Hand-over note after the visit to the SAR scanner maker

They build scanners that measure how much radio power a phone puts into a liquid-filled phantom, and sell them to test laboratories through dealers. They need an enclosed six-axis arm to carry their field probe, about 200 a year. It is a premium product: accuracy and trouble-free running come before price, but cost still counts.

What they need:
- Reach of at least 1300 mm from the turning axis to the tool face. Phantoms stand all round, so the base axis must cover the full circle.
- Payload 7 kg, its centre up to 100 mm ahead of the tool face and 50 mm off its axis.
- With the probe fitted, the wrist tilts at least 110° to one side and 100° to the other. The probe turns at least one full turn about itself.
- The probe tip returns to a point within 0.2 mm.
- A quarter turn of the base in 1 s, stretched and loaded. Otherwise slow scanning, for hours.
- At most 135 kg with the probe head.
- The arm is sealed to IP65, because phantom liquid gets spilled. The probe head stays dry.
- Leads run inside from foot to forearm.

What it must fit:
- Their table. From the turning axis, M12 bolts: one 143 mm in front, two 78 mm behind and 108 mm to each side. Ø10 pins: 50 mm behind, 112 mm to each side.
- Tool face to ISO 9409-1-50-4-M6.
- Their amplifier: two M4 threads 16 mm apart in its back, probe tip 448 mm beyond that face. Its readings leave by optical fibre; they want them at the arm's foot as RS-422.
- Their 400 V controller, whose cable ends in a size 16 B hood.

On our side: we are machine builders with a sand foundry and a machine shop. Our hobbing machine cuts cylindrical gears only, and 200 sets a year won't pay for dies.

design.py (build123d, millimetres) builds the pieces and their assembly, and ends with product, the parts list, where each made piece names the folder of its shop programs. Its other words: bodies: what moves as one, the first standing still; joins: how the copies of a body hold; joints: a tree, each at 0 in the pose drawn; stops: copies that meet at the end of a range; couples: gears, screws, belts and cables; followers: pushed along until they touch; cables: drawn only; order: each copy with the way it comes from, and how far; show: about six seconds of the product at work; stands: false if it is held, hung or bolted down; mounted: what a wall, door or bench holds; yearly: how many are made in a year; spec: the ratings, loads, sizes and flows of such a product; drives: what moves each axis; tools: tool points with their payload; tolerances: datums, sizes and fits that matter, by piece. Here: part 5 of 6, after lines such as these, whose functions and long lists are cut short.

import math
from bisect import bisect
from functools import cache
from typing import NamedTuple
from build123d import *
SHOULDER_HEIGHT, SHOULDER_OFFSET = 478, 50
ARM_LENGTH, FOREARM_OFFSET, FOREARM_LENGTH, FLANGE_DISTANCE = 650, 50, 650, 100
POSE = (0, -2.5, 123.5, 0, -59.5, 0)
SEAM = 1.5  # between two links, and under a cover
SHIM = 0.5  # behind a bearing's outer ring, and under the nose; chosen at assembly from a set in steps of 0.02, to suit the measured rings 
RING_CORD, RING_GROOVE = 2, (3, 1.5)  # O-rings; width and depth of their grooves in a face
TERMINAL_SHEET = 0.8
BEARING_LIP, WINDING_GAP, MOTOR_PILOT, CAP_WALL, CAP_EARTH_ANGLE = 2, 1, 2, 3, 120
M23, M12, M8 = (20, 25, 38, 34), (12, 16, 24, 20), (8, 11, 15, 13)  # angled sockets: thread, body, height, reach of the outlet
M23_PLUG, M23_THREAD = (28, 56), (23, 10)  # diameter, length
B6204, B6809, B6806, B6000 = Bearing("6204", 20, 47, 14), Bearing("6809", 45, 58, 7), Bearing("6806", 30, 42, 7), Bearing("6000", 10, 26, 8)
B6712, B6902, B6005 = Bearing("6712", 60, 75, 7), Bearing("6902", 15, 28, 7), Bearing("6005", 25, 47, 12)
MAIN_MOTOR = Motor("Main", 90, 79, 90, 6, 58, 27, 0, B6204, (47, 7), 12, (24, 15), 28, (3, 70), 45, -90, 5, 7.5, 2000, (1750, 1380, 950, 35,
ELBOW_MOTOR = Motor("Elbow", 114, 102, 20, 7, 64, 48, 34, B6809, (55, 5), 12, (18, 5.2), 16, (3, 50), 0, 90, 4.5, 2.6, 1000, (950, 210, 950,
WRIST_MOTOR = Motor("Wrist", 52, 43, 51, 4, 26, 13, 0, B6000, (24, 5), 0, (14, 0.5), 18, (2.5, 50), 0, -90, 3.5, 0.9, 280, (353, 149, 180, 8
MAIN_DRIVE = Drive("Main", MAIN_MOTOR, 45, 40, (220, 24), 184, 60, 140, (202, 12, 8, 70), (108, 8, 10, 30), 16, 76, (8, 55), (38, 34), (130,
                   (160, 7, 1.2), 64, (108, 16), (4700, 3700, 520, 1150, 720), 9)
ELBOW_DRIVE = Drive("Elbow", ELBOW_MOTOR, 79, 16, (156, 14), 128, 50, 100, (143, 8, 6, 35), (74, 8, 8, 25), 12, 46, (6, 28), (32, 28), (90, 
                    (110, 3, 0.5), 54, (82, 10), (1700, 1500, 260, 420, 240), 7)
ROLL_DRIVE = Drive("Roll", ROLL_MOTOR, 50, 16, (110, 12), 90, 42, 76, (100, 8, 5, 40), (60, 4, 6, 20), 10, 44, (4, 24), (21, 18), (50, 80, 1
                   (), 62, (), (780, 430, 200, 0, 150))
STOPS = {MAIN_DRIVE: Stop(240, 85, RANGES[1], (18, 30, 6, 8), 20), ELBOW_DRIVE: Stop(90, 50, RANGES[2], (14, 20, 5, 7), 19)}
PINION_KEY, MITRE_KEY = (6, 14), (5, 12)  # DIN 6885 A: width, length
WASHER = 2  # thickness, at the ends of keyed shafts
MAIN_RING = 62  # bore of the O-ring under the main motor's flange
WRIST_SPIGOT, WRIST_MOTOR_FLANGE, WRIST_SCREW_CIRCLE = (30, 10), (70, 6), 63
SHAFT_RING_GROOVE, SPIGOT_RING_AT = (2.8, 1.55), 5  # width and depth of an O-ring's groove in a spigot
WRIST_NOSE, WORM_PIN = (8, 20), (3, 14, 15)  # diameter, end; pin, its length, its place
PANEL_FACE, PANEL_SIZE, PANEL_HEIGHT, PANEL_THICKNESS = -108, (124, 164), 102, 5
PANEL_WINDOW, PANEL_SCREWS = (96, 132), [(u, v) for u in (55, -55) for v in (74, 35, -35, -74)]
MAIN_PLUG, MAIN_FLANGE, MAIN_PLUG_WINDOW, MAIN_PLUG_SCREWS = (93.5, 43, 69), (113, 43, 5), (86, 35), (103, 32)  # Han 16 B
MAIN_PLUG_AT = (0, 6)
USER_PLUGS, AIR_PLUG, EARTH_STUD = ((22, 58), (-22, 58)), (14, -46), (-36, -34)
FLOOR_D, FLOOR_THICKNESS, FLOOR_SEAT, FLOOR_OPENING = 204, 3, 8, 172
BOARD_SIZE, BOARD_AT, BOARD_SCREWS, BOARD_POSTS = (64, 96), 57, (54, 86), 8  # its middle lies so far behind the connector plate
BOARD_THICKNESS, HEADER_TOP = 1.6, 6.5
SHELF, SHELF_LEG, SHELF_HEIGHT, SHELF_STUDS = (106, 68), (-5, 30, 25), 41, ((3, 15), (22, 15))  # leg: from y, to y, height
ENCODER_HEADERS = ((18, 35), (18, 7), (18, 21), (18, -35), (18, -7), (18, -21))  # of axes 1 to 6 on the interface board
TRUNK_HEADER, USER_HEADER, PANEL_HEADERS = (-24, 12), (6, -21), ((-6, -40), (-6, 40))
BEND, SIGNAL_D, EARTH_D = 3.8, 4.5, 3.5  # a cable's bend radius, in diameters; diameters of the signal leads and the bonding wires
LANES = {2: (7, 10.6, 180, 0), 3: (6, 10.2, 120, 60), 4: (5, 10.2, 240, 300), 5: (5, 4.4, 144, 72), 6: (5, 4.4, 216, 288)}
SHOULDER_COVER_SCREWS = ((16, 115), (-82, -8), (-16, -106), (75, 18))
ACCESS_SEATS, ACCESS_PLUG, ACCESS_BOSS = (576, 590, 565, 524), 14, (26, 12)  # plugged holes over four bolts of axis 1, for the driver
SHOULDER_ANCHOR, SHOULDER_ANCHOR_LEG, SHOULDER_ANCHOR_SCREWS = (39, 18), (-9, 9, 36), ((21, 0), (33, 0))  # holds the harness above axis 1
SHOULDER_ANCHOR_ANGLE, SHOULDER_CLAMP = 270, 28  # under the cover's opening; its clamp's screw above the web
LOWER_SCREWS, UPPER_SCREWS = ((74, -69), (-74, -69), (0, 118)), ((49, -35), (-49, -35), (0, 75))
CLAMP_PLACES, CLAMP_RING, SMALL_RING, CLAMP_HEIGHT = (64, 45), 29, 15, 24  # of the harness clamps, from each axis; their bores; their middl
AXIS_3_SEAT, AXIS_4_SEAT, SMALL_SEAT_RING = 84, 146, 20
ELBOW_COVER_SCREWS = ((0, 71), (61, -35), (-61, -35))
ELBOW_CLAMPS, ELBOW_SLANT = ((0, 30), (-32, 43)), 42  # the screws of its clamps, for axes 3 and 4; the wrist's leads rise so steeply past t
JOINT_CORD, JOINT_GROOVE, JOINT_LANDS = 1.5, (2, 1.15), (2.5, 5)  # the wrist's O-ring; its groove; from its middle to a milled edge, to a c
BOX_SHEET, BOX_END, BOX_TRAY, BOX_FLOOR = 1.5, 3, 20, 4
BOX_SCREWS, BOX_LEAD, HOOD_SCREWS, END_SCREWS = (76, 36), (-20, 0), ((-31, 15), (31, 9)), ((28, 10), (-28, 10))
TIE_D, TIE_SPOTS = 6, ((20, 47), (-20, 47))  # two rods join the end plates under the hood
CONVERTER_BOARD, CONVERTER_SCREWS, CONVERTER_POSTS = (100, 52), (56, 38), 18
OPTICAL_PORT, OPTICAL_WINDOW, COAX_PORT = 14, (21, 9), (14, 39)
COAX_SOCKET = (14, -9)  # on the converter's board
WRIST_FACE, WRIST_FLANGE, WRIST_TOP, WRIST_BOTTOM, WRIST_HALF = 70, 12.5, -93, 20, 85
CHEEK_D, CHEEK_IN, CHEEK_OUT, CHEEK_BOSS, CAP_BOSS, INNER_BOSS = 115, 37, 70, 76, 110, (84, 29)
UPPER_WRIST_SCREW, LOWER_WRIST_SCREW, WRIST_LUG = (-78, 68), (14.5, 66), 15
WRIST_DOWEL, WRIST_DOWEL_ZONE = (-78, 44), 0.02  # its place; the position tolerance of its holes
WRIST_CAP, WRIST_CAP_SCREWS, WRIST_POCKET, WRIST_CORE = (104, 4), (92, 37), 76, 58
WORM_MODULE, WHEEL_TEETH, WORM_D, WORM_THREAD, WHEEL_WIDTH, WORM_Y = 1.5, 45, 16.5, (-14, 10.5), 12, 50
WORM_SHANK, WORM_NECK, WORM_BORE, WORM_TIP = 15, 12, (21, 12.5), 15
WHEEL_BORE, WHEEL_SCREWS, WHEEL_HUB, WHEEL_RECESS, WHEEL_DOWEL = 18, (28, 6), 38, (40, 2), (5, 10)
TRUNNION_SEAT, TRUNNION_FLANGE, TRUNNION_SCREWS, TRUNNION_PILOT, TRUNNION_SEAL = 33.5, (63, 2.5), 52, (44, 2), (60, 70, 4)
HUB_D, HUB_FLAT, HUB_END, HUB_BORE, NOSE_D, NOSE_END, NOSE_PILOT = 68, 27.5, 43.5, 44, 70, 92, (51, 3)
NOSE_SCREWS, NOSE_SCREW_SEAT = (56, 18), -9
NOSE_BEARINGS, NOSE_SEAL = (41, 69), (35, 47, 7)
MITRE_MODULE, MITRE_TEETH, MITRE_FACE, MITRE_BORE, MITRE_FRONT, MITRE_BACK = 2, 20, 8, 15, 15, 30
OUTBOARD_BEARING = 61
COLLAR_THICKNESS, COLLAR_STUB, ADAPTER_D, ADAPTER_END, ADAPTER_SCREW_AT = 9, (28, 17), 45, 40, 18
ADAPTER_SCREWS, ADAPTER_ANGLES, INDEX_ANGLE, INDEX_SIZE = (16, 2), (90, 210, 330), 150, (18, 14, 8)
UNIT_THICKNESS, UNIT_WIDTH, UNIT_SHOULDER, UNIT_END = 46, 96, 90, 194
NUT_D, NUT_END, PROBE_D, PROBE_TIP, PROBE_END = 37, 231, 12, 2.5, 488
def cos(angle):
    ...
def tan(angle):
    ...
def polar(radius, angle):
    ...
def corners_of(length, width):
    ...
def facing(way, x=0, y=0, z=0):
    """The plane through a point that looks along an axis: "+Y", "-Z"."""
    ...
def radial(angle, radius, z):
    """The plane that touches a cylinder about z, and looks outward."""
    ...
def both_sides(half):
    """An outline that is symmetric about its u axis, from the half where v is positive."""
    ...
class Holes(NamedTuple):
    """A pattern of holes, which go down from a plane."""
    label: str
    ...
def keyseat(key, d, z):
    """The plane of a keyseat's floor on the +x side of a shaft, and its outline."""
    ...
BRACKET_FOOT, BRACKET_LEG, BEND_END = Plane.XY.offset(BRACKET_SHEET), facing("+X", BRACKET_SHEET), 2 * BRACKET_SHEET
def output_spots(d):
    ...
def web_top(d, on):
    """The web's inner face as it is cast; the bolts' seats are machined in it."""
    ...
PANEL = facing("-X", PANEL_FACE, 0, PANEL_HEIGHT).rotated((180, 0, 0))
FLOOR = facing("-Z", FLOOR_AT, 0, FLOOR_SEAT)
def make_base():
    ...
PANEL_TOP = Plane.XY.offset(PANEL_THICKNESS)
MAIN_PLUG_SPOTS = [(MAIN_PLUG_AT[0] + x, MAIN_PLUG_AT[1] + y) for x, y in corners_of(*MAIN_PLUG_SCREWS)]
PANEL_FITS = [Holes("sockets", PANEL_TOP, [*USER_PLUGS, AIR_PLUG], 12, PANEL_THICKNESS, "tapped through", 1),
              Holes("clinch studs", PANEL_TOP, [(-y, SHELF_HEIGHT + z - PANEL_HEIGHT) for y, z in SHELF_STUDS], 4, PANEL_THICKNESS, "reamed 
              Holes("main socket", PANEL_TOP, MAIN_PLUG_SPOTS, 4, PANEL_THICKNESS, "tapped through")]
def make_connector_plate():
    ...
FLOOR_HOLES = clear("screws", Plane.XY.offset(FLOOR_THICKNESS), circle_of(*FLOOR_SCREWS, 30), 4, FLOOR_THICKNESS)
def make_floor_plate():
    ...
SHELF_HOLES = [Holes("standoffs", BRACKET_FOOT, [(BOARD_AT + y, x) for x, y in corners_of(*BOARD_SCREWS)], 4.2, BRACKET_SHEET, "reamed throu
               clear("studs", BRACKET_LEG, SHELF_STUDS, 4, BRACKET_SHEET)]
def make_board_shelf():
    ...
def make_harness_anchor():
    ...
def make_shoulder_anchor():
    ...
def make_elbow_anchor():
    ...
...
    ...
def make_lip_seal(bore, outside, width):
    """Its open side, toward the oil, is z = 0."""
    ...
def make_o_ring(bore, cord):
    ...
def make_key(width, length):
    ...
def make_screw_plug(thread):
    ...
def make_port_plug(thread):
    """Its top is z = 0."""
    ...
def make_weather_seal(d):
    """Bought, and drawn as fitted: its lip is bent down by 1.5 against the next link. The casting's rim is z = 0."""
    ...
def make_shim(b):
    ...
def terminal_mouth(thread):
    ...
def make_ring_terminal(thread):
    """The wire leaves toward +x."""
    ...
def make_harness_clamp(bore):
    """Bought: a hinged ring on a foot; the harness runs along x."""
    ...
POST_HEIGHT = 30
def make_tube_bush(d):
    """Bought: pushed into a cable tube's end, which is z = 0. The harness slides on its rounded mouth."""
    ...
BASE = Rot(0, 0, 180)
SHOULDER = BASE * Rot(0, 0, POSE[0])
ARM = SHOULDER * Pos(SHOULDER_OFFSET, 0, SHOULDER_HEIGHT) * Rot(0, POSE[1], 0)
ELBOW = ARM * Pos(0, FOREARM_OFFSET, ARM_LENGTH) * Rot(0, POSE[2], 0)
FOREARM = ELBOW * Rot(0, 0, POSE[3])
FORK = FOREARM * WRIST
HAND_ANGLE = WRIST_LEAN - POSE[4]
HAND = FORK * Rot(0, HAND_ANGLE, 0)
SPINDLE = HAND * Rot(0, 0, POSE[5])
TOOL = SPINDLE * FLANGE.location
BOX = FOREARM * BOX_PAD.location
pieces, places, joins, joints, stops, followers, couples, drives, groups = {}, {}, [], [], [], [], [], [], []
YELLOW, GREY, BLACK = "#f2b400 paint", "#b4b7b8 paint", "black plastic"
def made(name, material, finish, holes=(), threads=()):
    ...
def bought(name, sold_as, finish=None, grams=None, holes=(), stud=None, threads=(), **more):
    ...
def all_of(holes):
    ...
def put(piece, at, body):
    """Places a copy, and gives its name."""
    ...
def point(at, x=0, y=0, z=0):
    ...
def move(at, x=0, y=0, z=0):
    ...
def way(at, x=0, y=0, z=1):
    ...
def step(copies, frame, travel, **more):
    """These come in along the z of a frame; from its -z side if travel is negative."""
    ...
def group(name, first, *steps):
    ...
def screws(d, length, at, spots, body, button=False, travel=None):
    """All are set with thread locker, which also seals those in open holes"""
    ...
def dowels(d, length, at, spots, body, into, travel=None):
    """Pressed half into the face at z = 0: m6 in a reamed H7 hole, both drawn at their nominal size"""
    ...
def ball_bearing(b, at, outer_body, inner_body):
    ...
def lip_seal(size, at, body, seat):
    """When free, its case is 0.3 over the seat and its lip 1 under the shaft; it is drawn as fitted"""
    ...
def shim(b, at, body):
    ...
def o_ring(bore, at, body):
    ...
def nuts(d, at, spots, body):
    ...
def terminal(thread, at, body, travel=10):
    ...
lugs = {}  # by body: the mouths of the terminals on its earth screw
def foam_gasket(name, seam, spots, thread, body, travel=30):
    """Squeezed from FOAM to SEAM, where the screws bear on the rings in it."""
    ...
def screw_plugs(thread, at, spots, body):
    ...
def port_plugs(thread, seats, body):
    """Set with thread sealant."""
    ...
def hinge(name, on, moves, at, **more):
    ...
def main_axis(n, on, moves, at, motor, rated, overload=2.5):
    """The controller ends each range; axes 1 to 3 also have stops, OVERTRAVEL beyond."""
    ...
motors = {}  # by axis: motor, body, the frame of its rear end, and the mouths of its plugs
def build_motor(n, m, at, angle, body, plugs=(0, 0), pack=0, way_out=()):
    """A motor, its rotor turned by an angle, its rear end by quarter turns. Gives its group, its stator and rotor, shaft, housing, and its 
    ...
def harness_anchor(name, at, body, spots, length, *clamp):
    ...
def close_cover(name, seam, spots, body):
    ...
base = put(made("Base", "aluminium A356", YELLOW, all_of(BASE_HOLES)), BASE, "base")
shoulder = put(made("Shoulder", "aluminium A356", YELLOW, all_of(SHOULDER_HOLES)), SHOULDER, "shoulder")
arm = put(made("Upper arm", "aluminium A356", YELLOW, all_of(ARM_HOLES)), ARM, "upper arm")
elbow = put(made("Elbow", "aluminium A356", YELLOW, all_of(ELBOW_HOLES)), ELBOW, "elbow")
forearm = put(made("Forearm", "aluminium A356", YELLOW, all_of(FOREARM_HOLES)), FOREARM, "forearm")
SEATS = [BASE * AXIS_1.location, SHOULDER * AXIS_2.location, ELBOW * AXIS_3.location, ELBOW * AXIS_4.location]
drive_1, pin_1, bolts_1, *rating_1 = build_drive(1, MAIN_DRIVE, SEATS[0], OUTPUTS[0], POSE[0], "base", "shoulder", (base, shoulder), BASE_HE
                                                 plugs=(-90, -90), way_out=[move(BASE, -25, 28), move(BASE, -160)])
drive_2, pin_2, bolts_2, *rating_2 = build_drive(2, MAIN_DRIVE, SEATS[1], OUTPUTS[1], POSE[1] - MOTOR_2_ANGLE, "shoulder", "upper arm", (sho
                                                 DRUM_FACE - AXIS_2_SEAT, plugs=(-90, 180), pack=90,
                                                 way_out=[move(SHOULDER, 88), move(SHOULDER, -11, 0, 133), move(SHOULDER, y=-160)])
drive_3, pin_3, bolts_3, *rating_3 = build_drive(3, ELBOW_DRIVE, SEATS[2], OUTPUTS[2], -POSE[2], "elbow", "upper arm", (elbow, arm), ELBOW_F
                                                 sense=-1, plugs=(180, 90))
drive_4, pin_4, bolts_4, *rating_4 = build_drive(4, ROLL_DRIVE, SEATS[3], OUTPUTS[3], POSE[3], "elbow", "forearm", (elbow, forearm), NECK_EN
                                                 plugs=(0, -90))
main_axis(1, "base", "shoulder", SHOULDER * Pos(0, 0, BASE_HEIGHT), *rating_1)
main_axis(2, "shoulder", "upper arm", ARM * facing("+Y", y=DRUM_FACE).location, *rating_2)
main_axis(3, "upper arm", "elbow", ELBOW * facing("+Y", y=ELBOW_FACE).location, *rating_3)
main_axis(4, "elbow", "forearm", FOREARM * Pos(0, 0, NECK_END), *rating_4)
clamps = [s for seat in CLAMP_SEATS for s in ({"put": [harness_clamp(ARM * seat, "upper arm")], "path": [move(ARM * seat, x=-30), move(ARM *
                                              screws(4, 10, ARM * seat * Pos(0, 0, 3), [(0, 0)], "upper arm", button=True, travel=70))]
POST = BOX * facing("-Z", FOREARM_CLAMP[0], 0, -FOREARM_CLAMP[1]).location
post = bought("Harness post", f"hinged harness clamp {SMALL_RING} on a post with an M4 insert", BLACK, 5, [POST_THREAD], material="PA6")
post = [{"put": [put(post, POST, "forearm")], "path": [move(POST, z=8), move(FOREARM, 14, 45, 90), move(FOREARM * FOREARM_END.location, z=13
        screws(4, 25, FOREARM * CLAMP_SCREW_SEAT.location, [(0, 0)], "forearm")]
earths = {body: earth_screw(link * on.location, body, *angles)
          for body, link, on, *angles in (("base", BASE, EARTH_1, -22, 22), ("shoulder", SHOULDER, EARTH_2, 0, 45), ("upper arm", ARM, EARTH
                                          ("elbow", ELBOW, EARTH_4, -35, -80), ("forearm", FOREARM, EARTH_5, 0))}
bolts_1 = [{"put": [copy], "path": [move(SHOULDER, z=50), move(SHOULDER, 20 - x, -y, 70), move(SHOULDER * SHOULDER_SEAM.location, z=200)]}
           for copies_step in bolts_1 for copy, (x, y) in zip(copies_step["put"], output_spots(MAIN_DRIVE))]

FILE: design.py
bolts_4 = [{"put": [copy], "path": [move(FOREARM, z=40), move(FOREARM, -x, -y, 40), move(FOREARM, z=360)]}
           for copies_step in bolts_4 for copy, (x, y) in zip(copies_step["put"], output_spots(ROLL_DRIVE))]
shoulder_anchor = harness_anchor("Shoulder anchor", SHOULDER * ANCHOR_SEAT, "shoulder", SHOULDER_ANCHOR_SCREWS, 12, (0, SHOULDER_CLAMP), 180)
shoulder_anchor[0] = {"put": shoulder_anchor[0]["put"], "path": [move(SHOULDER, z=105), move(SHOULDER * SHOULDER_SEAM.location, z=200)]}
roll_access = port_plugs(8, [FOREARM * ROLL_ACCESS.location], "forearm")
access_plugs = [screw_plugs(ACCESS_PLUG, SHOULDER * seat.location, [(0, 0)], "shoulder") for seat in ACCESS]


# ---------------------------------------------------------------- hand
def mitre_gear(at, body, shaft):
    """The steps that key and shrink a mitre gear on a shaft, and the gear."""
    key = put(bought("Mitre key", "parallel key DIN 6885 A 5x5x12", "steel", 2), at * keyseat(MITRE_KEY, MITRE_BORE, MITRE_KEY_AT)[0].location, body)
    sold_as = f"case-hardened mitre gear of a lapped pair, module {MITRE_MODULE}, {MITRE_TEETH} teeth, bore {MITRE_BORE} with keyway, hub cut to order"
    gear = put(bought("Mitre gear", sold_as, "steel", 80), at, body)
    joins.append([gear, shaft, "press"])
    end = at * facing("-Z", z=MITRE_FRONT).location
    return [{"put": [key], "path": [move(at, x=0.6 * MITRE_KEY[0] + 0.1), move(at, z=-20)]}, step(gear, at, -25),
            step(put(made("Mitre washer", "steel C45", "blackened steel"), end, body), end, 10),
            screws(5, 10, end * Pos(0, 0, WASHER), [(0, 0)], body, button=True)], gear


nose = put(made("Nose", "steel C45", "blackened steel", [NOSE_THREADS]), HAND, "hand")
hub = put(made("Hub", "aluminium 7075-T6", "black anodised aluminium", [h for on in HUB_SIDES.values() for h in HUB_HOLES["side"](on)]), HAND, "hand")
flange = put(made("Tool flange", "stainless steel 420", "stainless steel", [MITRE_SCREW, *FLANGE_HOLES]), SPINDLE, "flange")
rear_bearing, front_bearing = (ball_bearing(B6005, HAND * Pos(0, 0, z), "hand", "flange") for z in NOSE_BEARINGS)
flange_steps, flange_gear = mitre_gear(SPINDLE, "flange", flange)
pinned_flange = group("tool flange", flange, dowels(6, 12, TOOL, FLANGE_HOLES[1].spots, "flange", flange))
spindle = group("spindle", nose, step(front_bearing, HAND, 30), step(put(made("Bearing sleeve", "steel C45", "blackened steel"), SPINDLE, "flange"), HAND, -35),
                step(rear_bearing, HAND, -20), step(lip_seal(NOSE_SEAL, HAND * Pos(0, 0, NOSE_END - NOSE_SEAL[2] - 1), "hand", nose), HAND, 15),
                step(pinned_flange, HAND, 90),
                step(put(made("Mitre spacer", "steel C45", "blackened steel"), SPINDLE, "flange"), HAND, -30), *flange_steps)
hand = group("hand", hub, step(put(made("Nose shim", "steel DC01", "steel"), HAND * Pos(0, 0, HUB_END), "hand"), HAND, 10), step(spindle, HAND, 50),
             screws(4, 60, HAND * HUB_HOLES["back"].on.location, corners_of(*NOSE_SCREWS), "hand"))
joins.extend([ring, seat, "press"] for rings in (rear_bearing, front_bearing) for ring, seat in zip(rings, (nose, flange)))

# ---------------------------------------------------------------- wrist
fork = put(made("Wrist housing", "aluminium A356", GREY, all_of(WRIST_HOLES)), FORK, "forearm")
NEAR, FAR = (HAND * on.offset(-HUB_FLAT).location for on in HUB_SIDES.values())
BEVEL_ANGLE = POSE[5] + 180 / MITRE_TEETH
BEVEL = FAR * Rot(0, 0, -BEVEL_ANGLE)
drive_trunnion = put(made("Drive trunnion", "steel C45", "blackened steel", DRIVE_TRUNNION_HOLES), NEAR, "hand")
hollow_trunnion = put(made("Hollow trunnion", "steel C45", "blackened steel"), FAR, "hand")
bevel_shaft = put(made("Bevel shaft", "alloy steel 42CrMo4", "steel", [MITRE_SCREW, *BEVEL_SHAFT_HOLES]), BEVEL, "wheel 6")
bevel_steps, bevel_gear = mitre_gear(BEVEL, "wheel 6", bevel_shaft)
inboard, outboard = (ball_bearing(B6902, FAR * Pos(0, 0, z), on, "wheel 6") for z, on in ((MITRE_BACK, "hand"), (OUTBOARD_BEARING, "forearm")))
# Each trunnion takes its bearing on the bench; the two then go into the cheek under a sleeve that bears on the outer ring.
fork_bearings = {n: ball_bearing(B6712, at * Pos(0, 0, TRUNNION_SEAT), "forearm", "hand") for n, at in ((5, NEAR), (6, FAR))}
near_trunnion = group("near trunnion", drive_trunnion, step(fork_bearings[5], NEAR, -20))
far_trunnion = group("far trunnion", hollow_trunnion, step(fork_bearings[6], FAR, -20),
                     step(group("bevel shaft", bevel_shaft, step(inboard, FAR, -25)), FAR, 40), *bevel_steps)
joins.extend([rings[1], bevel_shaft, "press"] for rings in (inboard, outboard))
wrist_steps, wrist_ratings = [step(hand, HAND, 110)], []
worm_set = f"duplex worm gear set, module {WORM_MODULE}, {WHEEL_TEETH}:1, centres {-WORM_X:g}: hardened and ground worm, throated CuSn12Ni wheel, bores to order"
for n, side, at, trunnion, wheel_hub, wheel_at, wheel_angle, body in ((5, 1, NEAR, near_trunnion, drive_trunnion, NEAR, HAND_ANGLE, "hand"),
                                                                      (6, -1, FAR, far_trunnion, bevel_shaft, BEVEL, HAND_ANGLE + BEVEL_ANGLE, "wheel 6")):
    line, turn, rotor = FORK * Pos(WORM_X, side * WORM_Y), -WHEEL_TEETH * (wheel_angle + 90 - 90 * side), f"rotor {n}"
    motor_at, quarter = FORK * Pos(0, 0, WORM_SEAT) * WRIST_MOTORS[side], 45 - 45 * side
    motor, active, shaft, *_ = build_motor(n, WRIST_MOTOR, motor_at, turn + quarter, "forearm", plugs=(180, 180) if n == 5 else (0, 25), pack=quarter)
    worm = put(bought("Worm", worm_set, "steel", 80), line * Rot(0, 0, turn), rotor)
    pin_at = line * Rot(0, 0, turn) * WORM_HOLE.on.location
    pin = put(bought("Spring pin", f"coiled spring pin ISO 8750, {WORM_PIN[0]} x {WORM_PIN[1]}", "blackened steel"),
              pin_at * Pos(0, 0, -(WORM_SHANK + WORM_PIN[1]) / 2), rotor)
    needles = put(bought("Needle bearing", "drawn-cup needle bearing HK0608, 6 x 10 x 8", "steel", 2), line * Pos(0, 0, WORM_TIP), "forearm")
    wheel = put(bought("Worm wheel", worm_set, "bronze", 320), wheel_at * Pos(0, 0, WORM_Y), body)
    cap_at = FORK * CHEEKS[side].offset(-CHEEK_BOSS).location * Rot(0, 0, -side * WRIST_CAP_SCREWS[1])
    cap = put(made("Wrist cap", "aluminium 6061-T6", "#cfc8bf anodised aluminium"), cap_at, "forearm")
    cap_ring = o_ring(WRIST_POCKET - 2 * RING_CORD, cap_at * Pos(0, 0, CHEEK_BOSS - 2 - SHAFT_RING_GROOVE[0] / 2), "forearm")
    fork_bearing = fork_bearings[n]
    joins.extend([[worm, shaft, "glue"], [pin, worm, "press"], [pin, shaft, "press"], [needles, fork, "press"], [fork_bearing[0], fork, "press"],
                  [fork_bearing[1], drive_trunnion if n == 5 else hollow_trunnion, "press"]])
    motor = group(f"worm drive {n}", motor, step(worm, line, 30), step(pin, pin_at, 18),
                  step(put(made("Worm shim", "steel DC01", "steel"), motor_at, "forearm"), line, 100))
    wheel_pins = dowels(*WHEEL_DOWEL, wheel_at * WHEEL_SEAT.location, WHEEL_DOWELS, body, wheel_hub, 40)
    joins.extend([copy, wheel, "glue"] for copy in wheel_pins["put"])
    wrist_steps += [step(needles, line, -100), dowels(3, 6, at * Pos(0, 0, HUB_FLAT), TRUNNION_DOWEL, "hand", hub, 60),
                    step(lip_seal(TRUNNION_SEAL, at * facing("-Z", z=TRUNNION_SEAT - SHIM).location, "forearm", fork), at, 60),
                    step(shim(B6712, at * Pos(0, 0, TRUNNION_SEAT - SHIM), "forearm"), at, 60), step(trunnion, at, 80),
                    screws(4, 20, at * TRUNNION_HOLES[1].on.location, TRUNNION_SPOTS, "hand", button=True),
                    wheel_pins, step(wheel, at, 40), screws(4, 16, wheel_at * Pos(0, 0, WORM_Y) * WHEEL_FACE.location, WHEEL_SPOTS, body),
                    {"put": [motor], "path": [move(line, z=-6 * WORM_LEAD), move(line, z=-75)], "lead": WORM_LEAD, "at": point(line)},
                    screws(3, 16, motor_at * facing("-Z", z=-WRIST_MOTOR_FLANGE[1]).location, [(x, -y) for x, y in WRIST_MOTOR_SPOTS], "forearm"),
                    *([step(outboard, at, 20), step(shim(B6902, at * Pos(0, 0, OUTBOARD_BEARING + B6902.width), "forearm"), at, 20)] if n == 6 else []),
                    step(group(f"cap {n}", cap, step(cap_ring, at, -10)), at, 30),
                    screws(3, 8, cap_at * WRIST_CAP_HOLES[1].on.location, WRIST_CAP_HOLES[1].spots, "forearm", button=True),
                    screw_plugs(10, FORK * OIL_SEATS[side].location, [(0, 0)], "forearm")]
    couples.append({"follows": rotor, "drive": "axis 5" if n == 5 else "wheel 6", "ratio": WHEEL_TEETH, "between": [worm, wheel]})
    wrist_ratings.append((active, (0.51 if n == 5 else 0.48) * WHEEL_TEETH * WRIST_MOTOR.torque))  # at scanning speed, where the worms rub most
wrist = group("wrist", fork, *wrist_steps)
main_axis(5, "forearm", "hand", FAR, *wrist_ratings[0], overload=1.8)  # the amplifier holds the worm to 1.6 N m
main_axis(6, "hand", "flange", TOOL, *wrist_ratings[1], overload=1)  # amplifier and brake are sized to what the mitre gears bear
drives[-1]["with"] = "axis 5"
hinge("wheel 6", "hand", "wheel 6", FAR)
# Motor 6 drives wheel 6, and that the flange through the mitre pair. The wrist is a differential: the controller turns motor 6 along with axis 5.
couples.insert(0, {"follows": "wheel 6", "drive": "axis 6", "ratio": -1, "between": [bevel_gear, flange_gear]})
END = FOREARM * FOREARM_END.location
joint_ring = put(bought("Wrist joint O-ring", f"O-ring 150 x {JOINT_CORD}, NBR 70", "black rubber", material="rubber NBR"), END * Pos(0, 0, -JOINT_GROOVE[1] / 2), "forearm")
wrist_fitting = [dowels(5, 12, END, both_sides([WRIST_DOWEL]), "forearm", forearm), step(joint_ring, END, 10), step(wrist, END, 170),
                 screws(5, 20, END * Pos(0, 0, WRIST_FLANGE), both_sides([UPPER_WRIST_SCREW]), "forearm"),
                 screws(5, 25, END * Pos(0, 0, -WRIST_LUG) * Rot(180, 0, 0), both_sides([LOWER_WRIST_SCREW]), "forearm"),
                 *(screws(6, 8, FOREARM * seat.location, [(0, 0)], "forearm") for seat in BLANKING_SEATS)]

# ---------------------------------------------------------------- connector plate and floor
PLATE = BASE * PANEL.offset(SEAM).location
OUTSIDE, INSIDE = PLATE * PANEL_TOP.location, PLATE * Rot(0, 180, 0)
EARTH_AT, SHELF_AT = INSIDE * Pos(-EARTH_STUD[0], EARTH_STUD[1]) * Rot(0, 0, 150), BASE * Pos(PANEL_FACE - SEAM, 0, SHELF_HEIGHT)
BOARD = SHELF_AT * Pos(BOARD_AT, 0, BOARD_POSTS) * Rot(0, 0, 90)
panel = put(made("Connector plate", "aluminium 5052-H32", "aluminium", PANEL_FITS), PLATE, "base")
# Its 47 contacts: 6 of 40 A for the phases of motors 1 and 2; 16 of 10 or 16 A for the other 12 phases and brakes 1 and 2; 25 of 4 A for the other
# brakes' 8 cores and the board's 16, with one to spare. Earth and the screens end on its frame.
sold_as = ("modular heavy-duty connector of size Han 16 B, frame with earth and screen clamps for four modules: two of 3 contacts 690 V 40 A and 4 contacts "
           "690 V 10 A, one of 8 contacts 400 V 16 A, one of 25 contacts 50 V 4 A; with hood and EMC gland")
main_socket = put(bought("Main socket", sold_as, "dark grey paint", 290), OUTSIDE * Pos(*MAIN_PLUG_AT), "base")
main_plug = put(bought("Main plug", sold_as, "#9aa08e paint", 360), OUTSIDE * Pos(*MAIN_PLUG_AT), "base")
user_plugs = [put(bought("User plug", "screened M12 panel socket with plug, 8 contacts, 30 V 2 A", "nickel", 35, stud=(12, 1, 0, -6)), OUTSIDE * Pos(*spot), "base")
              for spot in USER_PLUGS]
air_plug = put(bought("Vent filter", "breather filter M12x1, IP65", BLACK, 45, stud=(12, 1, 0, -6)), OUTSIDE * Pos(*AIR_PLUG), "base")
studs = [put(bought("Clinch stud", "STUD M4x12"), OUTSIDE * Pos(*spot) * Rot(180, 0, 0), "base") for spot in PANEL_FITS[1].spots]
shelf = put(made("Board shelf", "aluminium 5052-H32", "aluminium"), SHELF_AT, "base")
posts = [put(bought("Standoff", f"STANDOFF M3x{BOARD_POSTS}"), SHELF_AT * Pos(*spot), "base") for spot in SHELF_HOLES[0].spots]
joins.extend([copy, sheet, "press"] for clinched, sheet in ((studs, panel), (posts, shelf)) for copy in clinched)  # self-clinching
# The interface board rides on the connector plate, and draws out with it.
panel = group("connector plate", panel, step(studs, PLATE, 15), step(main_socket, PLATE, 20),
              screws(4, 10, OUTSIDE * Pos(0, 0, MAIN_FLANGE[2]), MAIN_PLUG_SPOTS, "base", button=True), step([*user_plugs, air_plug], PLATE, 10),
              terminal(5, EARTH_AT, "base"), screws(5, 12, EARTH_AT * Pos(0, 0, TERMINAL_SHEET), [(0, 0)], "base"), nuts(5, OUTSIDE, [EARTH_STUD], "base"),
              step(group("board shelf", shelf, step(posts, BASE, -15)), PLATE, -15), nuts(4, SHELF_AT * BRACKET_LEG.location, SHELF_STUDS, "base"),
              step(put(made("Interface board", "FR4", "green plastic"), BOARD, "base"), PLATE, -20),
              screws(3, 6, BOARD * Pos(0, 0, BOARD_THICKNESS), corners_of(*BOARD_SCREWS), "base"))
UNDERSIDE = BASE * FLOOR.location
floor = put(made("Floor plate", "aluminium 5052-H32", "aluminium"), UNDERSIDE * Pos(0, 0, SEAM), "base")
base_closing = [*foam_gasket("Floor", UNDERSIDE, FLOOR_HOLES.spots, 4, "base"), step(floor, UNDERSIDE, 20),
                screws(4, 10, UNDERSIDE * Pos(0, 0, SEAM + FLOOR_THICKNESS), FLOOR_HOLES.spots, "base", button=True),
                *foam_gasket("Connector", BASE * PANEL.location, PANEL_SCREWS, 4, "base"), step(panel, PLATE, 130),
                screws(4, 12, OUTSIDE, PANEL_SCREWS, "base", button=True), step(main_plug, PLATE, 20)]

# ---------------------------------------------------------------- converter
ENDS = {side: BOX * Plane((side * BOX_INSIDE[0] / 2, 0, 0), x_dir=(0, side, 0), z_dir=(side, 0, 0)).location for side in (1, -1)}
spacer = bought("Board spacer", f"hexagonal spacer M3 x {CONVERTER_POSTS}, stud and hole", "brass", 3,
                [Holes("screw", Plane.XY.offset(CONVERTER_POSTS), [(0, 0)], 3, 7, "tapped through")], stud=(3, 0.5, 0, -3.5))
CONVERTER = BOX * Pos(0, 0, BOX_FLOOR + CONVERTER_POSTS)
ON_BOARD = CONVERTER * Pos(0, 0, BOARD_THICKNESS)
OPTICAL = ENDS[1] * END_TOP.location * Pos(OPTICAL_PORT, OPTICAL_HEIGHT)
COAX = ENDS[1] * END_TOP.location * Pos(*COAX_PORT)
front_plate = put(made("Converter front", "aluminium 5052-H32", "aluminium", [PORT_HOLE]), ENDS[1], "forearm")
converter_board = put(made("Converter board", "FR4", "green plastic"), CONVERTER, "forearm")
modules = [put(bought(f"Optical {kind}", f"fibre-optic {kind} {number}", finish, 2), ON_BOARD * Pos(*spot), "forearm")
           for (kind, number, finish), spot in zip((("transmitter", "AFBR-1624Z", "grey plastic"), ("receiver", "AFBR-2624Z", "blue plastic")), OPTICAL_MODULES)]
box_plug = put(bought("Duplex plug", "duplex fibre-optic plug, Versatile Link", "#d9d6c6 plastic", 5), OPTICAL, "forearm")
joins.extend(join for module in modules for join in ([module, converter_board, "solder"], [box_plug, module, "press"]))
tray = put(made("Converter tray", "aluminium 6061-T6", "aluminium", all_of(TRAY_HOLES)), BOX, "forearm")
bush = put(bought("Lead grommet", "cable grommet for a hole of 12, 12 long", "black rubber", material="rubber NBR"), BOX * Pos(*BOX_LEAD), "forearm")
joins.append([bush, tray, "press"])
tray = group("converter tray", tray, step(bush, BOX, 20), step(front_plate, ENDS[1], 10),
             step(put(made("Converter back", "aluminium 5052-H32", "aluminium"), ENDS[-1], "forearm"), ENDS[-1], 10),
             *(screws(3, 8, end * END_TOP.location, END_SCREWS, "forearm", button=True) for end in ENDS.values()))
converter = [step(tray, BOX, 30), screws(4, 10, BOX * TRAY_FLOOR.location, corners_of(*BOX_SCREWS), "forearm", button=True),
             step([put(spacer, BOX * TRAY_FLOOR.location * Pos(*spot), "forearm") for spot in corners_of(*CONVERTER_SCREWS)], BOX, 20),
             step(group("converter board", converter_board, *(step(module, BOX, 10) for module in modules)), BOX, 40),
             screws(3, 6, CONVERTER * Pos(0, 0, BOARD_THICKNESS), corners_of(*CONVERTER_SCREWS), "forearm"),
             step([put(made("Converter tie", "aluminium 6061-T6", "aluminium", TIE_THREADS), ENDS[1] * Pos(*spot, -BOX_INSIDE[0]), "forearm") for spot in TIE_SPOTS], BOX, 20),
             *(screws(3, 8, end * END_TOP.location, TIE_SPOTS, "forearm", button=True) for end in ENDS.values()),
             step(put(made("Converter hood", "aluminium 5052-H32", "#8e8c8a anodised aluminium"), BOX, "forearm"), BOX, 60),
             *(screws(3, 6, BOX * TRAY_HOLES[side][0].on.offset(BOX_SHEET).location, TRAY_HOLES[side][0].spots, "forearm", button=True)
               for side in ("+Y", "-Y")),
             step(box_plug, ENDS[1], 15), step(put(bought("Coaxial plug", "coaxial socket with plug, M5", "brass", 4, stud=(5, 0.8, 0, -6)), COAX, "forearm"),
                                               ENDS[1], 12)]

# ---------------------------------------------------------------- tool
collar = put(made("Tool collar", "aluminium 6061-T6", "aluminium", COLLAR_THREADS), TOOL, "flange")
unit = put(bought("Acquisition unit", "data acquisition unit for field probes, 3 channels, 16 bit, battery 9 V, optical link", BLACK, 620, [UNIT_THREADS],
                  stud=(PROBE_SOCKET[0], 1.5, PROBE_SOCKET[1], UNIT_END + 1)), TOOL, "flange")
sold_as = "isotropic electric-field probe, 12 body, 2.5 tip, with collar nut"
probe = put(bought("Probe", sold_as, "#26262a plastic", 45), TOOL, "flange")
probe_nut = put(bought("Probe nut", sold_as, "white plastic", 25,
                       [Holes("socket", facing("-Z", z=UNIT_END + 2), [(0, 0)], PROBE_SOCKET[0], NUT_END - UNIT_END - 6, "tapped", 1.5)]), TOOL, "flange")
PORTS = [TOOL * facing("-X", -UNIT_THICKNESS / 2 - 2, y, z).location for y, z in UNIT_PORTS]
unit_plugs = [put(bought("Optical plug", "duplex fibre-optic plug with latch", "#d9d6c6 plastic", 4), port, "flange") for port in PORTS]
joins.extend([plug, unit, "press"] for plug in unit_plugs)  # each is held by its own latch
adapter = put(made("Tool adapter", "acetal (POM)", BLACK, ADAPTER_SIDE_HOLES), TOOL, "flange")
head = group("measuring head", unit, step(adapter, TOOL, -20), screws(4, 16, TOOL * facing("-Z", z=ADAPTER_FLOOR).location, ADAPTER_HOLES.spots, "flange"),
             step(put(made("Index block", "aluminium 6061-T6", "aluminium"), TOOL * INDEX_SEAT.location, "flange"), TOOL * INDEX_SEAT.location, 10),
             screws(3, 12, TOOL * INDEX_SEAT.location * INDEX_HOLES[1].on.location, [(0, 0)], "flange", button=True))

tool = [step(collar, TOOL, 20),
        screws(6, 12, TOOL * COLLAR_HOLES[1].on.location, FLANGE_HOLES[0].spots, "flange", button=True), step(head, TOOL, 30),
        *(screws(4, 12, TOOL * radial(a, ADAPTER_D / 2 - 2.5, ADAPTER_SCREW_AT).location, [(0, 0)], "flange", button=True) for a in ADAPTER_ANGLES),
        step(probe, TOOL, 30), step(probe_nut, TOOL, 300), step(unit_plugs, PORTS[0], 12)]

covers = [*close_cover("Shoulder", SHOULDER * SHOULDER_SEAM.location, SHOULDER_COVER_SCREWS, "shoulder"),
          *close_cover("Lower", ARM * LOWER_SEAM.location, LOWER_SCREWS, "upper arm"),
          *close_cover("Upper", ARM * UPPER_SEAM.location, UPPER_SCREWS, "upper arm"),
          *close_cover("Elbow", ELBOW * ELBOW_SEAM.location, ELBOW_COVER_SCREWS, "elbow")]
order = [{"put": [base]}, *drive_1, *earths["base"], step(group("shoulder", shoulder, pin_1), SEATS[0], 80), *bolts_1, *access_plugs, *shoulder_anchor,
         *drive_2, *earths["shoulder"], step(group("upper arm", arm, pin_2, pin_3, *clamps), SEATS[1], 80), *bolts_2, *earths["upper arm"],
         step(group("elbow", elbow, *drive_3, *drive_4, *earths["elbow"]), SEATS[2], -70), *bolts_3,
         step(group("forearm", forearm, pin_4), SEATS[3], 70), *bolts_4, *roll_access, *post, *earths["forearm"], *wrist_fitting,
         *base_closing, *converter, *covers, *tool]

# ---------------------------------------------------------------- harness
# Rails, all from the controller's cabinet through the main plug:
#   400 V servo, six three-phase amplifiers, each with its own current limit and fuse: 7 A, 18 A for a second, on axes 1 and 2 (1.5 mm2, contacts for
#     40 A at the base and 30 A at the motor); 2.5 A, 6 A peak, on axis 3 (1 mm2); 0.9 A, 2.1 A peak, at most on axes 4 to 6 (0.5 mm2; contacts for 8 A)
#   24 V brakes, 3.4 A in all, a fused safety output for each, on two cores (0.25 mm2) of each motor's power lead
#   24 V logic, 1 A, to the interface board in the base, which fuses it, makes 5 V, 0.6 A, for the encoders and feeds the user line
# Each motor has a power lead (U, V, W, earth, brake) from the main socket, and an encoder lead (5 V, 0 V, RS-485) from the interface board.
# As in any hollow arm, a lead has no stiff jacket: it is finely stranded ETFE cores (1.5 mm2: 2.1 across; 1 mm2: 1.8; 0.5 mm2: 1.4) in a spiral screen
# of tinned copper, which bears twisting, under a greased sleeve. The encoder leads are two twisted pairs of 0.14 mm2, the user line four.
# Screens: those of the power leads end all round on the main socket's frame and in the motors' plugs. Those of the encoder leads and the user line end
# in the plugs' shells and on the last pin of each header; the boards lead them through plated holes to their earthed housings.
# A clamp with a rubber liner grips the harness on each side of each of axes 1 to 4, and the twist stays between the two: no plug or terminal takes any.
# That run has 6 of slack, drawn straight, and the tubes' mouths have PTFE bushes
# Earth: each motor's earth core ends under a screw in its bare cap. A wire of 2.5 mm2 runs from the main socket to the base, and on from link to link.
# The user line feeds the converter on the forearm; two fibres and a coaxial lead join that to the probe's acquisition unit, which has its own battery.
# Stop button, door switch and enabling switch act in the controller, in two channels: they take the torque off and drop the brakes.
# The plugs are wired on after the harness is drawn in. The leads of motors 5 and 6 lie in a loop, so that they are plugged on with the wrist drawn out.
# Leads to the connector plate have 150 of slack, drawn straight
cables = []


def on_link(body, frame):
    return lambda x, y, z: (body, Vector(point(frame, x, y, z)))


def lay(d, finish, through):
    cables.append({"d": d, "finish": finish, "through": [[body, [round(v, 2) for v in p], [round(v, 4) for v in heading.normalized()]]
                                                         for body, p, heading in through]})


def cable(d, finish, *corners):
    """Straight runs from corner to corner, joined by bends; where two corners lie close, their bends share the run."""
    points = [p for _, p in corners]
    runs = [b - a for a, b in zip(points, points[1:])]
    halves = [0, *(u.get_angle(v) / 2 for u, v in zip(runs, runs[1:])), 0]
    widest = [0.96 * run.length / max(tan(a) + tan(b), 0.01) for run, a, b in zip(runs, halves, halves[1:])]
    through = [(*corners[0], runs[0])]
    for k, (body, p) in enumerate(corners[1:-1]):
        u, v, half, radius = runs[k].normalized(), runs[k + 1].normalized(), halves[k + 1], min(BEND * d, *widest[k:k + 2])
        middle = [(body, p + (v - u).normalized() * radius * (1 / cos(half) - 1), u + v)] if half > 25 else []
        through += [(body, p - u * radius * tan(half), u), *middle, (body, p + v * radius * tan(half), v)] if half > 3 else [(body, p, u + v)]
    lay(d, finish, [*through, (*corners[-1], runs[-1])])


def loop(d, finish, start, places_on_way, end):
    """A lead that hangs free between two plugs, each given as (body, frame of its mouth)."""
    corners = [(start[0], start[1].position), *places_on_way, (end[0], end[1].position)]
    headings = [(b[1] - p[1]).normalized() + (p[1] - a[1]).normalized() for a, p, b in zip(corners, corners[1:], corners[2:])]
    lay(d, finish, [(*corner, heading) for corner, heading in zip(corners, [Vector(way(start[1])), *headings, -Vector(way(end[1]))])])


in_base, in_shoulder, in_arm, in_elbow = on_link("base", BASE), on_link("shoulder", SHOULDER), on_link("upper arm", ARM), on_link("elbow", ELBOW)
in_forearm, in_box, over_tool, on_tool = on_link("forearm", FOREARM), on_link("forearm", BOX), on_link("forearm", TOOL), on_link("flange", TOOL)
on_board = on_link("base", BOARD)
OVER_WEBS = [web_top(d, on).origin.Y + CLAMP_HEIGHT for d, on, *_ in ARM_ENDS]
SLANT_Y, SLANT_Z = AXIS_3_SEAT + ELBOW_MOTOR.cap_end - ELBOW_CLAMPS[1][1], -ELBOW_CLAMPS[1][0]  # where the wrist's leads turn into their clamp
TRUNK = [in_base(0, 0, 150), in_base(0, 0, 170), in_shoulder(0, 0, SHOULDER_FLOOR - 6), in_shoulder(0, 0, 360),  # axis 1
         in_shoulder(78, -10, 372), in_shoulder(78, -10, SHOULDER_HEIGHT), in_shoulder(SHOULDER_OFFSET, 38, SHOULDER_HEIGHT),
         in_shoulder(SHOULDER_OFFSET, 80, SHOULDER_HEIGHT),
         in_arm(0, OVER_WEBS[0], 0), in_arm(0, OVER_WEBS[0], 130), in_arm(0, 224, 300), in_arm(0, 224, 450), in_arm(0, OVER_WEBS[1], 566),
         in_arm(0, OVER_WEBS[1], ARM_LENGTH), in_elbow(0, 12, 0),  # axes 2 and 3
         in_elbow(0, SLANT_Y, 0), in_elbow(0, SLANT_Y, SLANT_Z), in_elbow(0, 0, SLANT_Z - SLANT_Y * tan(ELBOW_SLANT)), in_elbow(0, 0, 90),
         in_forearm(0, 0, 210), on_link("forearm", POST)(6, 0, POST_HEIGHT)]  # axis 4


def lane(radius, angle, length):
    """One cable's corners beside the harness's centre line."""
    beside, corners = Vector(move(BASE, *polar(radius, angle))), []
    for k, (body, p) in enumerate(TRUNK[:length]):
        u = (p - TRUNK[k - 1][1] if k else TRUNK[1][1] - p).normalized()
        v = (TRUNK[k + 1][1] - p).normalized() if k + 1 < length else u
        at = beside - u * (beside.dot(u + v) / u.dot(u + v))
        corners.append((body, p + at))
        beside = at - v * at.dot(v)
    return corners


def lead_end(body, mouth, straight):
    """The last corner before a plug or terminal, and its mouth."""
    return [on_link(body, mouth)(0, 0, length) for length in (straight, 0)]


def motor_lead(n, k, straight):
    """The end of a motor's power (0) or encoder (1) lead."""
    _, body, _, mouths = motors[n]
    return lead_end(body, mouths[k], straight)


def from_board(spot, radius=0, angle=0):
    return [on_board(*spot, HEADER_TOP), on_board(*spot, HEADER_TOP + 24), in_base(*polar(radius, angle), 126)]


def service_loop(n, k):
    """Up between the wrist's motors and down again, to the plug."""
    body, mouth = motor_lead(n, k, 0)[1]
    x, _, z = (FOREARM.inverse() * Pos(mouth)).position
    y = (9, 3.5)[k] * (1 if n == 5 else -1)
    return [in_forearm(-24, y, 470), in_forearm(-24, y, 538), in_forearm(x, y, 538), in_forearm(x, y, z), (body, mouth)]


def to_motor(n, k, radius, angle):
    if n == 2:
        round_about = [in_shoulder(56, 42, 342), in_shoulder(22, 96, 346)] if k == 0 else []
        return [*lane(radius, angle, 4), *round_about, *motor_lead(n, k, (36, 30)[k])]
    if n > 4:
        return [*lane(radius, angle, len(TRUNK)), *service_loop(n, k)]
    corners = lane(radius, angle, 15)
    turn = ("elbow", corners[-1][1] + Vector(move(ELBOW, y=-58)))
    round_about = {(3, 0): [(-6, -40, -58)], (3, 1): [(-12, -46, -42), (-46, -42, -43)]}.get((n, k), [])
    return [*corners, turn, *(in_elbow(*corner) for corner in round_about), *motor_lead(n, k, (33, 28)[k])]


SOCKET_BACK = PANEL_FACE - SEAM - PANEL_THICKNESS + 10
SOCKET_HEIGHT_IN_BASE = PANEL_HEIGHT + MAIN_PLUG_AT[1]
POWER, SIGNAL, EARTH = "#e06a10 rubber", "#1f7a3a rubber", "#9bc21a rubber"
for m, body, at, _ in motors.values():  # inside each motor: the leads of winding, brake and encoder, and the earth core, each to its socket
    inside, along, (power, signal) = on_link(body, at), Vector(way(at, z=-1)), (at * seat.offset(-5).location for seat in socket_seats(m))
    back, side = m.brake_end - MOTOR_PILOT, m.lead_hole / 2 + 1.2
    for d, finish, (x, y), heights, socket in ((m.sleeve, POWER, (m.lead_radius, 0), (m.shield_front + WINDING_GAP, back), power),
                                               (1.6, "black rubber", (m.lead_radius - 1, side), (back,), power),
                                               (2, SIGNAL, polar(m.lead_radius, m.apart), (back - BOARD_THICKNESS - 1.5,), signal)):
        end = (body, socket.position + Vector(move(at, y=y * (socket is power)))) if m is MAIN_MOTOR else inside(x, y, m.cap_end + 5)
        lay(d, finish, [*((*inside(x, y, z), along) for z in heights), (*end, along + Vector(way(socket)))])
    lug = at * cap_earth(m).location * terminal_mouth(3).location
    heading = Vector(way(lug))
    end = Vector(point(power, -5, 0)) if m is MAIN_MOTOR else lug.position + heading * ((power.position - lug.position).dot(heading) - M12[0] / 2)
    lay(2, EARTH, [(body, lug.position, heading), (body, end, heading)])
cable(7, POWER, in_base(SOCKET_BACK, -26, SOCKET_HEIGHT_IN_BASE), in_base(-76, -26, SOCKET_HEIGHT_IN_BASE), in_base(-40, -48, 150), *motor_lead(1, 0, 33))
cable(SIGNAL_D, SIGNAL, *from_board(ENCODER_HEADERS[0])[:2], in_base(-40, 44, 80), *motor_lead(1, 1, 30))
for n, (d, radius, angle, signal_angle) in LANES.items():
    x, y = polar(radius, angle)
    z = SOCKET_HEIGHT_IN_BASE + (8 if radius > 5 else -8)
    cable(d, POWER, in_base(SOCKET_BACK, 1.5 * y, z), in_base(-60, 1.5 * y, z), in_base(x, y, z), *to_motor(n, 0, radius, angle)[1:])
    cable(SIGNAL_D, SIGNAL, *from_board(ENCODER_HEADERS[n - 1], radius, signal_angle), *to_motor(n, 1, radius, signal_angle)[1:])
cable(SIGNAL_D, "grey rubber", *from_board(USER_HEADER, LANES[5][1], 0), *lane(LANES[5][1], 0, len(TRUNK))[1:-1], in_box(*BOX_LEAD, -53),
      in_box(*BOX_LEAD, BOX_FLOOR + CONVERTER_POSTS))
cable(7, "grey rubber", in_base(SOCKET_BACK, TRUNK_HEADER[0], SOCKET_HEIGHT_IN_BASE - 10),
      on_board(*TRUNK_HEADER, SOCKET_HEIGHT_IN_BASE - 10 - SHELF_HEIGHT - BOARD_POSTS), on_board(*TRUNK_HEADER, HEADER_TOP))
for (y, z), header, side in zip(USER_PLUGS, PANEL_HEADERS, (-1, 1)):
    cable(SIGNAL_D, "grey rubber", in_base(SOCKET_BACK - 4, -y, PANEL_HEIGHT + z), in_base(-72, -y, PANEL_HEIGHT + z), in_base(-62, side * 40, 110),
          *from_board(header)[1::-1])
bond = lambda body, k, straight=18: lead_end(body, lugs[body][k], straight)
cable(EARTH_D, EARTH, in_base(SOCKET_BACK, 14, 122), in_base(-72, 14, 122), in_base(-72, 8, 84), *lead_end("base", EARTH_AT * terminal_mouth(5).location, 16))
cable(EARTH_D, EARTH, in_base(SOCKET_BACK, -26, 121), in_base(-68, -26, 121), *bond("base", 0))
cable(EARTH_D, EARTH, *bond("base", 1)[::-1], in_base(0, 0, 116), *TRUNK[1:6], in_shoulder(70, -24, 505), *bond("shoulder", 0))
cable(EARTH_D, EARTH, *bond("shoulder", 1)[::-1], in_shoulder(SHOULDER_OFFSET, 10, 510), *TRUNK[6:9], in_arm(0, OVER_WEBS[0], 108), in_arm(30, 246, 108),
      in_arm(30, 240, -4), *bond("upper arm", 1))  # through the clamp, and back to the screw
spare_lane = lane(*LANES[2][1:3], 15)[9:]  # motor 2's leads have left it
cable(EARTH_D, EARTH, *bond("upper arm", 0)[::-1], in_arm(-24, 240, 0), ("upper arm", spare_lane[0][1] + Vector(move(ARM, z=-74))), *spare_lane,
      ("elbow", spare_lane[-1][1] + Vector(move(ELBOW, y=-34))), *bond("elbow", 0, 26))
cable(EARTH_D, EARTH, *bond("elbow", 1)[::-1], *TRUNK[16:], in_forearm(6, 0, 536), *bond("forearm", 0, 14))
loop(1.4, "black rubber", ("forearm", COAX * facing("-Z", z=-6).location), [], ("forearm", ON_BOARD * facing("+X", *COAX_SOCKET, 1).location))

# ---------------------------------------------------------------- leads outside
on_plate = on_link("base", OUTSIDE)  # these four drop through an opening in the table, in a zone that the controller keeps the arm out of
cable(22, "#14301f rubber", on_plate(*MAIN_PLUG_AT, MAIN_PLUG[2] + 20), on_plate(*MAIN_PLUG_AT, 150), in_base(-335, 10, 50), in_base(-345, 14, 4))
for y, z in USER_PLUGS:
    cable(7, "black rubber", on_plate(y, z, 52), on_plate(y, z, 110), in_base(-270, 34 - y / 3, 60), in_base(-280, 36 - y / 3, 1))
cable(4, EARTH, on_plate(*EARTH_STUD, 8), on_plate(*EARTH_STUD, 24), in_base(-215, 56, 26), in_base(-245, 52, 2))
MOUTH = Pos(0, 0, 19)
HANGING = [over_tool(-6, 10, -208), over_tool(-74, 6, -150), over_tool(-142, 2, -66), over_tool(-181, -2, 28), on_tool(-164, -8, 80), on_tool(-112, -14, 86)]
for side in (2, -2):
    loop(4, "#c9ccd2 plastic", ("forearm", OPTICAL * MOUTH * Pos(side, 0)), [(body, p + Vector(move(TOOL, y=side))) for body, p in HANGING],
         ("flange", PORTS[1] * MOUTH * Pos(side, 0)))
loop(6, "#c9ccd2 plastic", ("flange", PORTS[2] * MOUTH),
     [on_tool(-82, -20, 94), on_tool(-102, -12, 96), on_tool(-110, 7, 101), on_tool(-102, 26, 106), on_tool(-82, 34, 108)], ("flange", PORTS[0] * MOUTH))
loop(1.8, "black rubber", ("forearm", COAX * Pos(0, 0, 13)),
     [*((body, p + Vector(move(TOOL, y=5, z=-2))) for body, p in HANGING), on_tool(-62, 0, 68), on_tool(-38, 8, 92), on_tool(-58, 6, 116), on_tool(-92, 0, 136),
      on_tool(-82, -12, 168)],
     ("flange", TOOL * facing("-X", -UNIT_THICKNESS / 2 - 18, *UNIT_COAX).location))


def dowel_tolerances(face):
    """Of one side of the wrist's joint, whose face and two dowel holes are cut in one set-up."""
    (x, y), at = WRIST_DOWEL, face.location
    holes = [point(at, *spot, -3) for spot in both_sides([WRIST_DOWEL])]
    return {"datums": [point(at, x, (y + UPPER_WRIST_SCREW[1]) / 2), *holes], "features": [{"at": hole, "size": "H7", "position": WRIST_DOWEL_ZONE} for hole in holes]}


def copies(name, piece):
    return [at * piece for at in places[name]]


if __name__ == "__main__":
    assembly = Compound(children=[
        *copies("Base", make_base()),  # Base
        *copies("Shoulder", make_shoulder()),  # Shoulder
        *copies("Upper arm", make_upper_arm()),  # Upper arm
        *copies("Elbow", make_elbow()),  # Elbow
        *copies("Forearm", make_forearm()),  # Forearm
        *copies("Main motor housing", make_main_motor_housing()),  # Main motor housing
        *copies("Main motor shaft", make_main_motor_shaft()),  # Main motor shaft
        *copies("Main motor shield", make_main_motor_shield()),  # Main motor shield
        *copies("Main motor cap", make_main_motor_cap()),  # Main motor cap
        *copies("Gear case", make_gear_case()),  # Gear case
        *copies("Pinion", make_pinion()),  # Pinion
        *copies("Pinion washer", make_pinion_washer()),  # Pinion washer
        *copies("Harness anchor", make_harness_anchor()),  # Harness anchor
        *copies("Centre gear", make_centre_gear()),  # Centre gear
        *copies("Main tube", make_main_tube()),  # Main tube
        *copies("Main stop", make_main_stop()),  # Main stop
        *copies("Stop track", make_stop_track()),  # Stop track
        *copies("Trailing stop", make_trailing_stop()),  # Trailing stop
        *copies("Shoulder anchor", make_shoulder_anchor()),  # Shoulder anchor
        *copies("Elbow anchor", make_elbow_anchor()),  # Elbow anchor
        *copies("Elbow motor housing", make_elbow_motor_housing()),  # Elbow motor housing
        *copies("Elbow motor shaft", make_elbow_motor_shaft()),  # Elbow motor shaft
        *copies("Elbow motor shield", make_elbow_motor_shield()),  # Elbow motor shield
        *copies("Elbow motor cap", make_elbow_motor_cap()),  # Elbow motor cap
        *copies("Elbow tube", make_elbow_tube()),  # Elbow tube
        *copies("Elbow stop", make_elbow_stop()),  # Elbow stop
        *copies("Roll motor housing", make_roll_motor_housing()),  # Roll motor housing
        *copies("Roll motor shaft", make_roll_motor_shaft()),  # Roll motor shaft
        *copies("Roll motor shield", make_roll_motor_shield()),  # Roll motor shield
        *copies("Roll motor cap", make_roll_motor_cap()),  # Roll motor cap
        *copies("Roll tube", make_roll_tube()),  # Roll tube
        *copies("Nose", make_nose()),  # Nose
        *copies("Hub", make_hub()),  # Hub
        *copies("Tool flange", make_tool_flange()),  # Tool flange
        *copies("Mitre washer", make_mitre_washer()),  # Mitre washer
        *copies("Bearing sleeve", make_bearing_sleeve()),  # Bearing sleeve
        *copies("Mitre spacer", make_mitre_spacer()),  # Mitre spacer
        *copies("Nose shim", make_nose_shim()),  # Nose shim
        *copies("Wrist housing", make_wrist_housing()),  # Wrist housing
        *copies("Drive trunnion", make_drive_trunnion()),  # Drive trunnion
        *copies("Hollow trunnion", make_hollow_trunnion()),  # Hollow trunnion
        *copies("Bevel shaft", make_bevel_shaft()),  # Bevel shaft
        *copies("Wrist motor housing", make_wrist_motor_housing()),  # Wrist motor housing
        *copies("Wrist motor shaft", make_wrist_motor_shaft()),  # Wrist motor shaft

        *copies("Wrist motor shield", make_wrist_motor_shield()),  # Wrist motor shield
        *copies("Wrist motor cap", make_wrist_motor_cap()),  # Wrist motor cap
        *copies("Bearing retainer", make_bearing_retainer()),  # Bearing retainer
        *copies("Wrist cap", make_wrist_cap()),  # Wrist cap
        *copies("Worm shim", make_worm_shim()),  # Worm shim
        *copies("Connector plate", make_connector_plate()),  # Connector plate
        *copies("Board shelf", make_board_shelf()),  # Board shelf
        *copies("Interface board", make_interface_board()),  # Interface board
        *copies("Floor plate", make_floor_plate()),  # Floor plate
        *copies("Floor gasket", make_floor_gasket()),  # Floor gasket
        *copies("Connector gasket", make_connector_gasket()),  # Connector gasket
        *copies("Converter front", make_converter_front()),  # Converter front
        *copies("Converter board", make_converter_board()),  # Converter board
        *copies("Converter tray", make_converter_tray()),  # Converter tray
        *copies("Converter back", make_converter_back()),  # Converter back
        *copies("Converter tie", make_converter_tie()),  # Converter tie
        *copies("Converter hood", make_converter_hood()),  # Converter hood
        *copies("Tool collar", make_tool_collar()),  # Tool collar
        *copies("Tool adapter", make_tool_adapter()),  # Tool adapter
        *copies("Index block", make_index_block()),  # Index block
        *copies("Shoulder cover", make_shoulder_cover()),  # Shoulder cover
        *copies("Shoulder gasket", make_shoulder_gasket()),  # Shoulder gasket
        *copies("Lower cover", make_lower_cover()),  # Lower cover
        *copies("Lower gasket", make_lower_gasket()),  # Lower gasket
        *copies("Upper cover", make_upper_cover()),  # Upper cover
        *copies("Upper gasket", make_upper_gasket()),  # Upper gasket
        *copies("Elbow cover", make_elbow_cover()),  # Elbow cover
        *copies("Elbow gasket", make_elbow_gasket()),  # Elbow gasket
        *copies("Main reducer case", make_reducer_case(MAIN_DRIVE)),  # Main reducer case
        *copies("Main reducer output", make_reducer_output(MAIN_DRIVE)),  # Main reducer output
        *copies("Main reducer input", make_reducer_input(MAIN_DRIVE)),  # Main reducer input
        *copies("Main reducer outer race", make_roller_ring(MAIN_DRIVE, outer=True)),  # Main reducer outer race
        *copies("Main reducer inner race", make_roller_ring(MAIN_DRIVE, outer=False)),  # Main reducer inner race
        *copies("Main motor stator", make_stator(MAIN_MOTOR)),  # Main motor stator
        *copies("Main motor front end cap", make_end_cap(MAIN_MOTOR, rear=False)),  # Main motor front end cap
        *copies("Main motor rear end cap", make_end_cap(MAIN_MOTOR, rear=True)),  # Main motor rear end cap
        *copies("Main motor lead bush", make_lead_bush(MAIN_MOTOR)),  # Main motor lead bush
        *copies("Main motor rotor", make_rotor(MAIN_MOTOR)),  # Main motor rotor
        *copies("Bearing 6204 outer", make_ball_ring(B6204, outer=True)),  # Bearing 6204 outer
        *copies("Bearing 6204 inner", make_ball_ring(B6204, outer=False)),  # Bearing 6204 inner
        *copies("Wave spring 47", make_wave_spring(B6204)),  # Wave spring 47
        *copies("Main motor brake", make_brake_body(MAIN_MOTOR)),  # Main motor brake
        *copies("Main motor brake disc", make_brake_disc(MAIN_MOTOR)),  # Main motor brake disc
        *copies("Main motor encoder", make_encoder_reader(MAIN_MOTOR)),  # Main motor encoder
        *copies("Main motor code disc", make_code_disc(MAIN_MOTOR)),  # Main motor code disc
        *copies("Ring terminal M3", make_ring_terminal(3)),  # Ring terminal M3
        *copies("M23 socket", make_angled_socket(M23, M23_THREAD[0])),  # M23 socket
        *copies("M23 plug", make_m23_plug()),  # M23 plug
        *copies("Encoder plug", make_angled_socket(M8, M8[0])),  # Encoder plug
        *copies("Shim 47", make_shim(B6204)),  # Shim 47
        *copies("Circlip 47", make_circlip()),  # Circlip 47
        *copies("Seal 20x47x7", make_lip_seal(20, 47, 7)),  # Seal 20x47x7
        *copies("O-ring 62", make_o_ring(MAIN_RING, RING_CORD)),  # O-ring 62
        *copies("Pinion key", make_key(*PINION_KEY)),  # Pinion key
        *copies("Seal 38x50x7", make_lip_seal(38, 50, 7)),  # Seal 38x50x7
        *copies("Screw plug M10", make_screw_plug(10)),  # Screw plug M10
        *copies("Port plug M8", make_port_plug(8)),  # Port plug M8
        *copies("Port plug M5", make_port_plug(5)),  # Port plug M5
        *copies("Harness clamp", make_harness_clamp(CLAMP_RING)),  # Harness clamp
        *copies("Small harness clamp", make_harness_clamp(SMALL_RING)),  # Small harness clamp
        *copies("Main reducer disc", make_cycloid_disc(MAIN_DRIVE)),  # Main reducer disc
        *copies("Seal 140x174x9", make_lip_seal(140, 174, 9)),  # Seal 140x174x9
        *copies("Main tube bush", make_tube_bush(MAIN_DRIVE)),  # Main tube bush
        *copies("Main lip seal", make_weather_seal(MAIN_DRIVE)),  # Main lip seal
        *copies("Main buffer", make_buffer(*STOPS[MAIN_DRIVE].buffer)),  # Main buffer
        *copies("Elbow reducer case", make_reducer_case(ELBOW_DRIVE)),  # Elbow reducer case
        *copies("Elbow reducer output", make_reducer_output(ELBOW_DRIVE)),  # Elbow reducer output
        *copies("Elbow reducer input", make_reducer_input(ELBOW_DRIVE)),  # Elbow reducer input
        *copies("Elbow reducer outer race", make_roller_ring(ELBOW_DRIVE, outer=True)),  # Elbow reducer outer race
        *copies("Elbow reducer inner race", make_roller_ring(ELBOW_DRIVE, outer=False)),  # Elbow reducer inner race
        *copies("Elbow motor stator", make_stator(ELBOW_MOTOR)),  # Elbow motor stator
        *copies("Elbow motor front end cap", make_end_cap(ELBOW_MOTOR, rear=False)),  # Elbow motor front end cap
        *copies("Elbow motor rear end cap", make_end_cap(ELBOW_MOTOR, rear=True)),  # Elbow motor rear end cap
        *copies("Elbow motor lead bush", make_lead_bush(ELBOW_MOTOR)),  # Elbow motor lead bush
        *copies("Elbow motor rotor", make_rotor(ELBOW_MOTOR)),  # Elbow motor rotor
        *copies("Bearing 6809 outer", make_ball_ring(B6809, outer=True)),  # Bearing 6809 outer
        *copies("Bearing 6809 inner", make_ball_ring(B6809, outer=False)),  # Bearing 6809 inner
        *copies("Wave spring 58", make_wave_spring(B6809)),  # Wave spring 58
        *copies("Elbow motor brake", make_brake_body(ELBOW_MOTOR)),  # Elbow motor brake
        *copies("Elbow motor brake disc", make_brake_disc(ELBOW_MOTOR)),  # Elbow motor brake disc
        *copies("Elbow motor encoder", make_encoder_reader(ELBOW_MOTOR)),  # Elbow motor encoder
        *copies("Elbow motor code disc", make_code_disc(ELBOW_MOTOR)),  # Elbow motor code disc
        *copies("Power plug", make_angled_socket(M12, M12[0])),  # Power plug
        *copies("Seal 45x55x5", make_lip_seal(45, 55, 5)),  # Seal 45x55x5
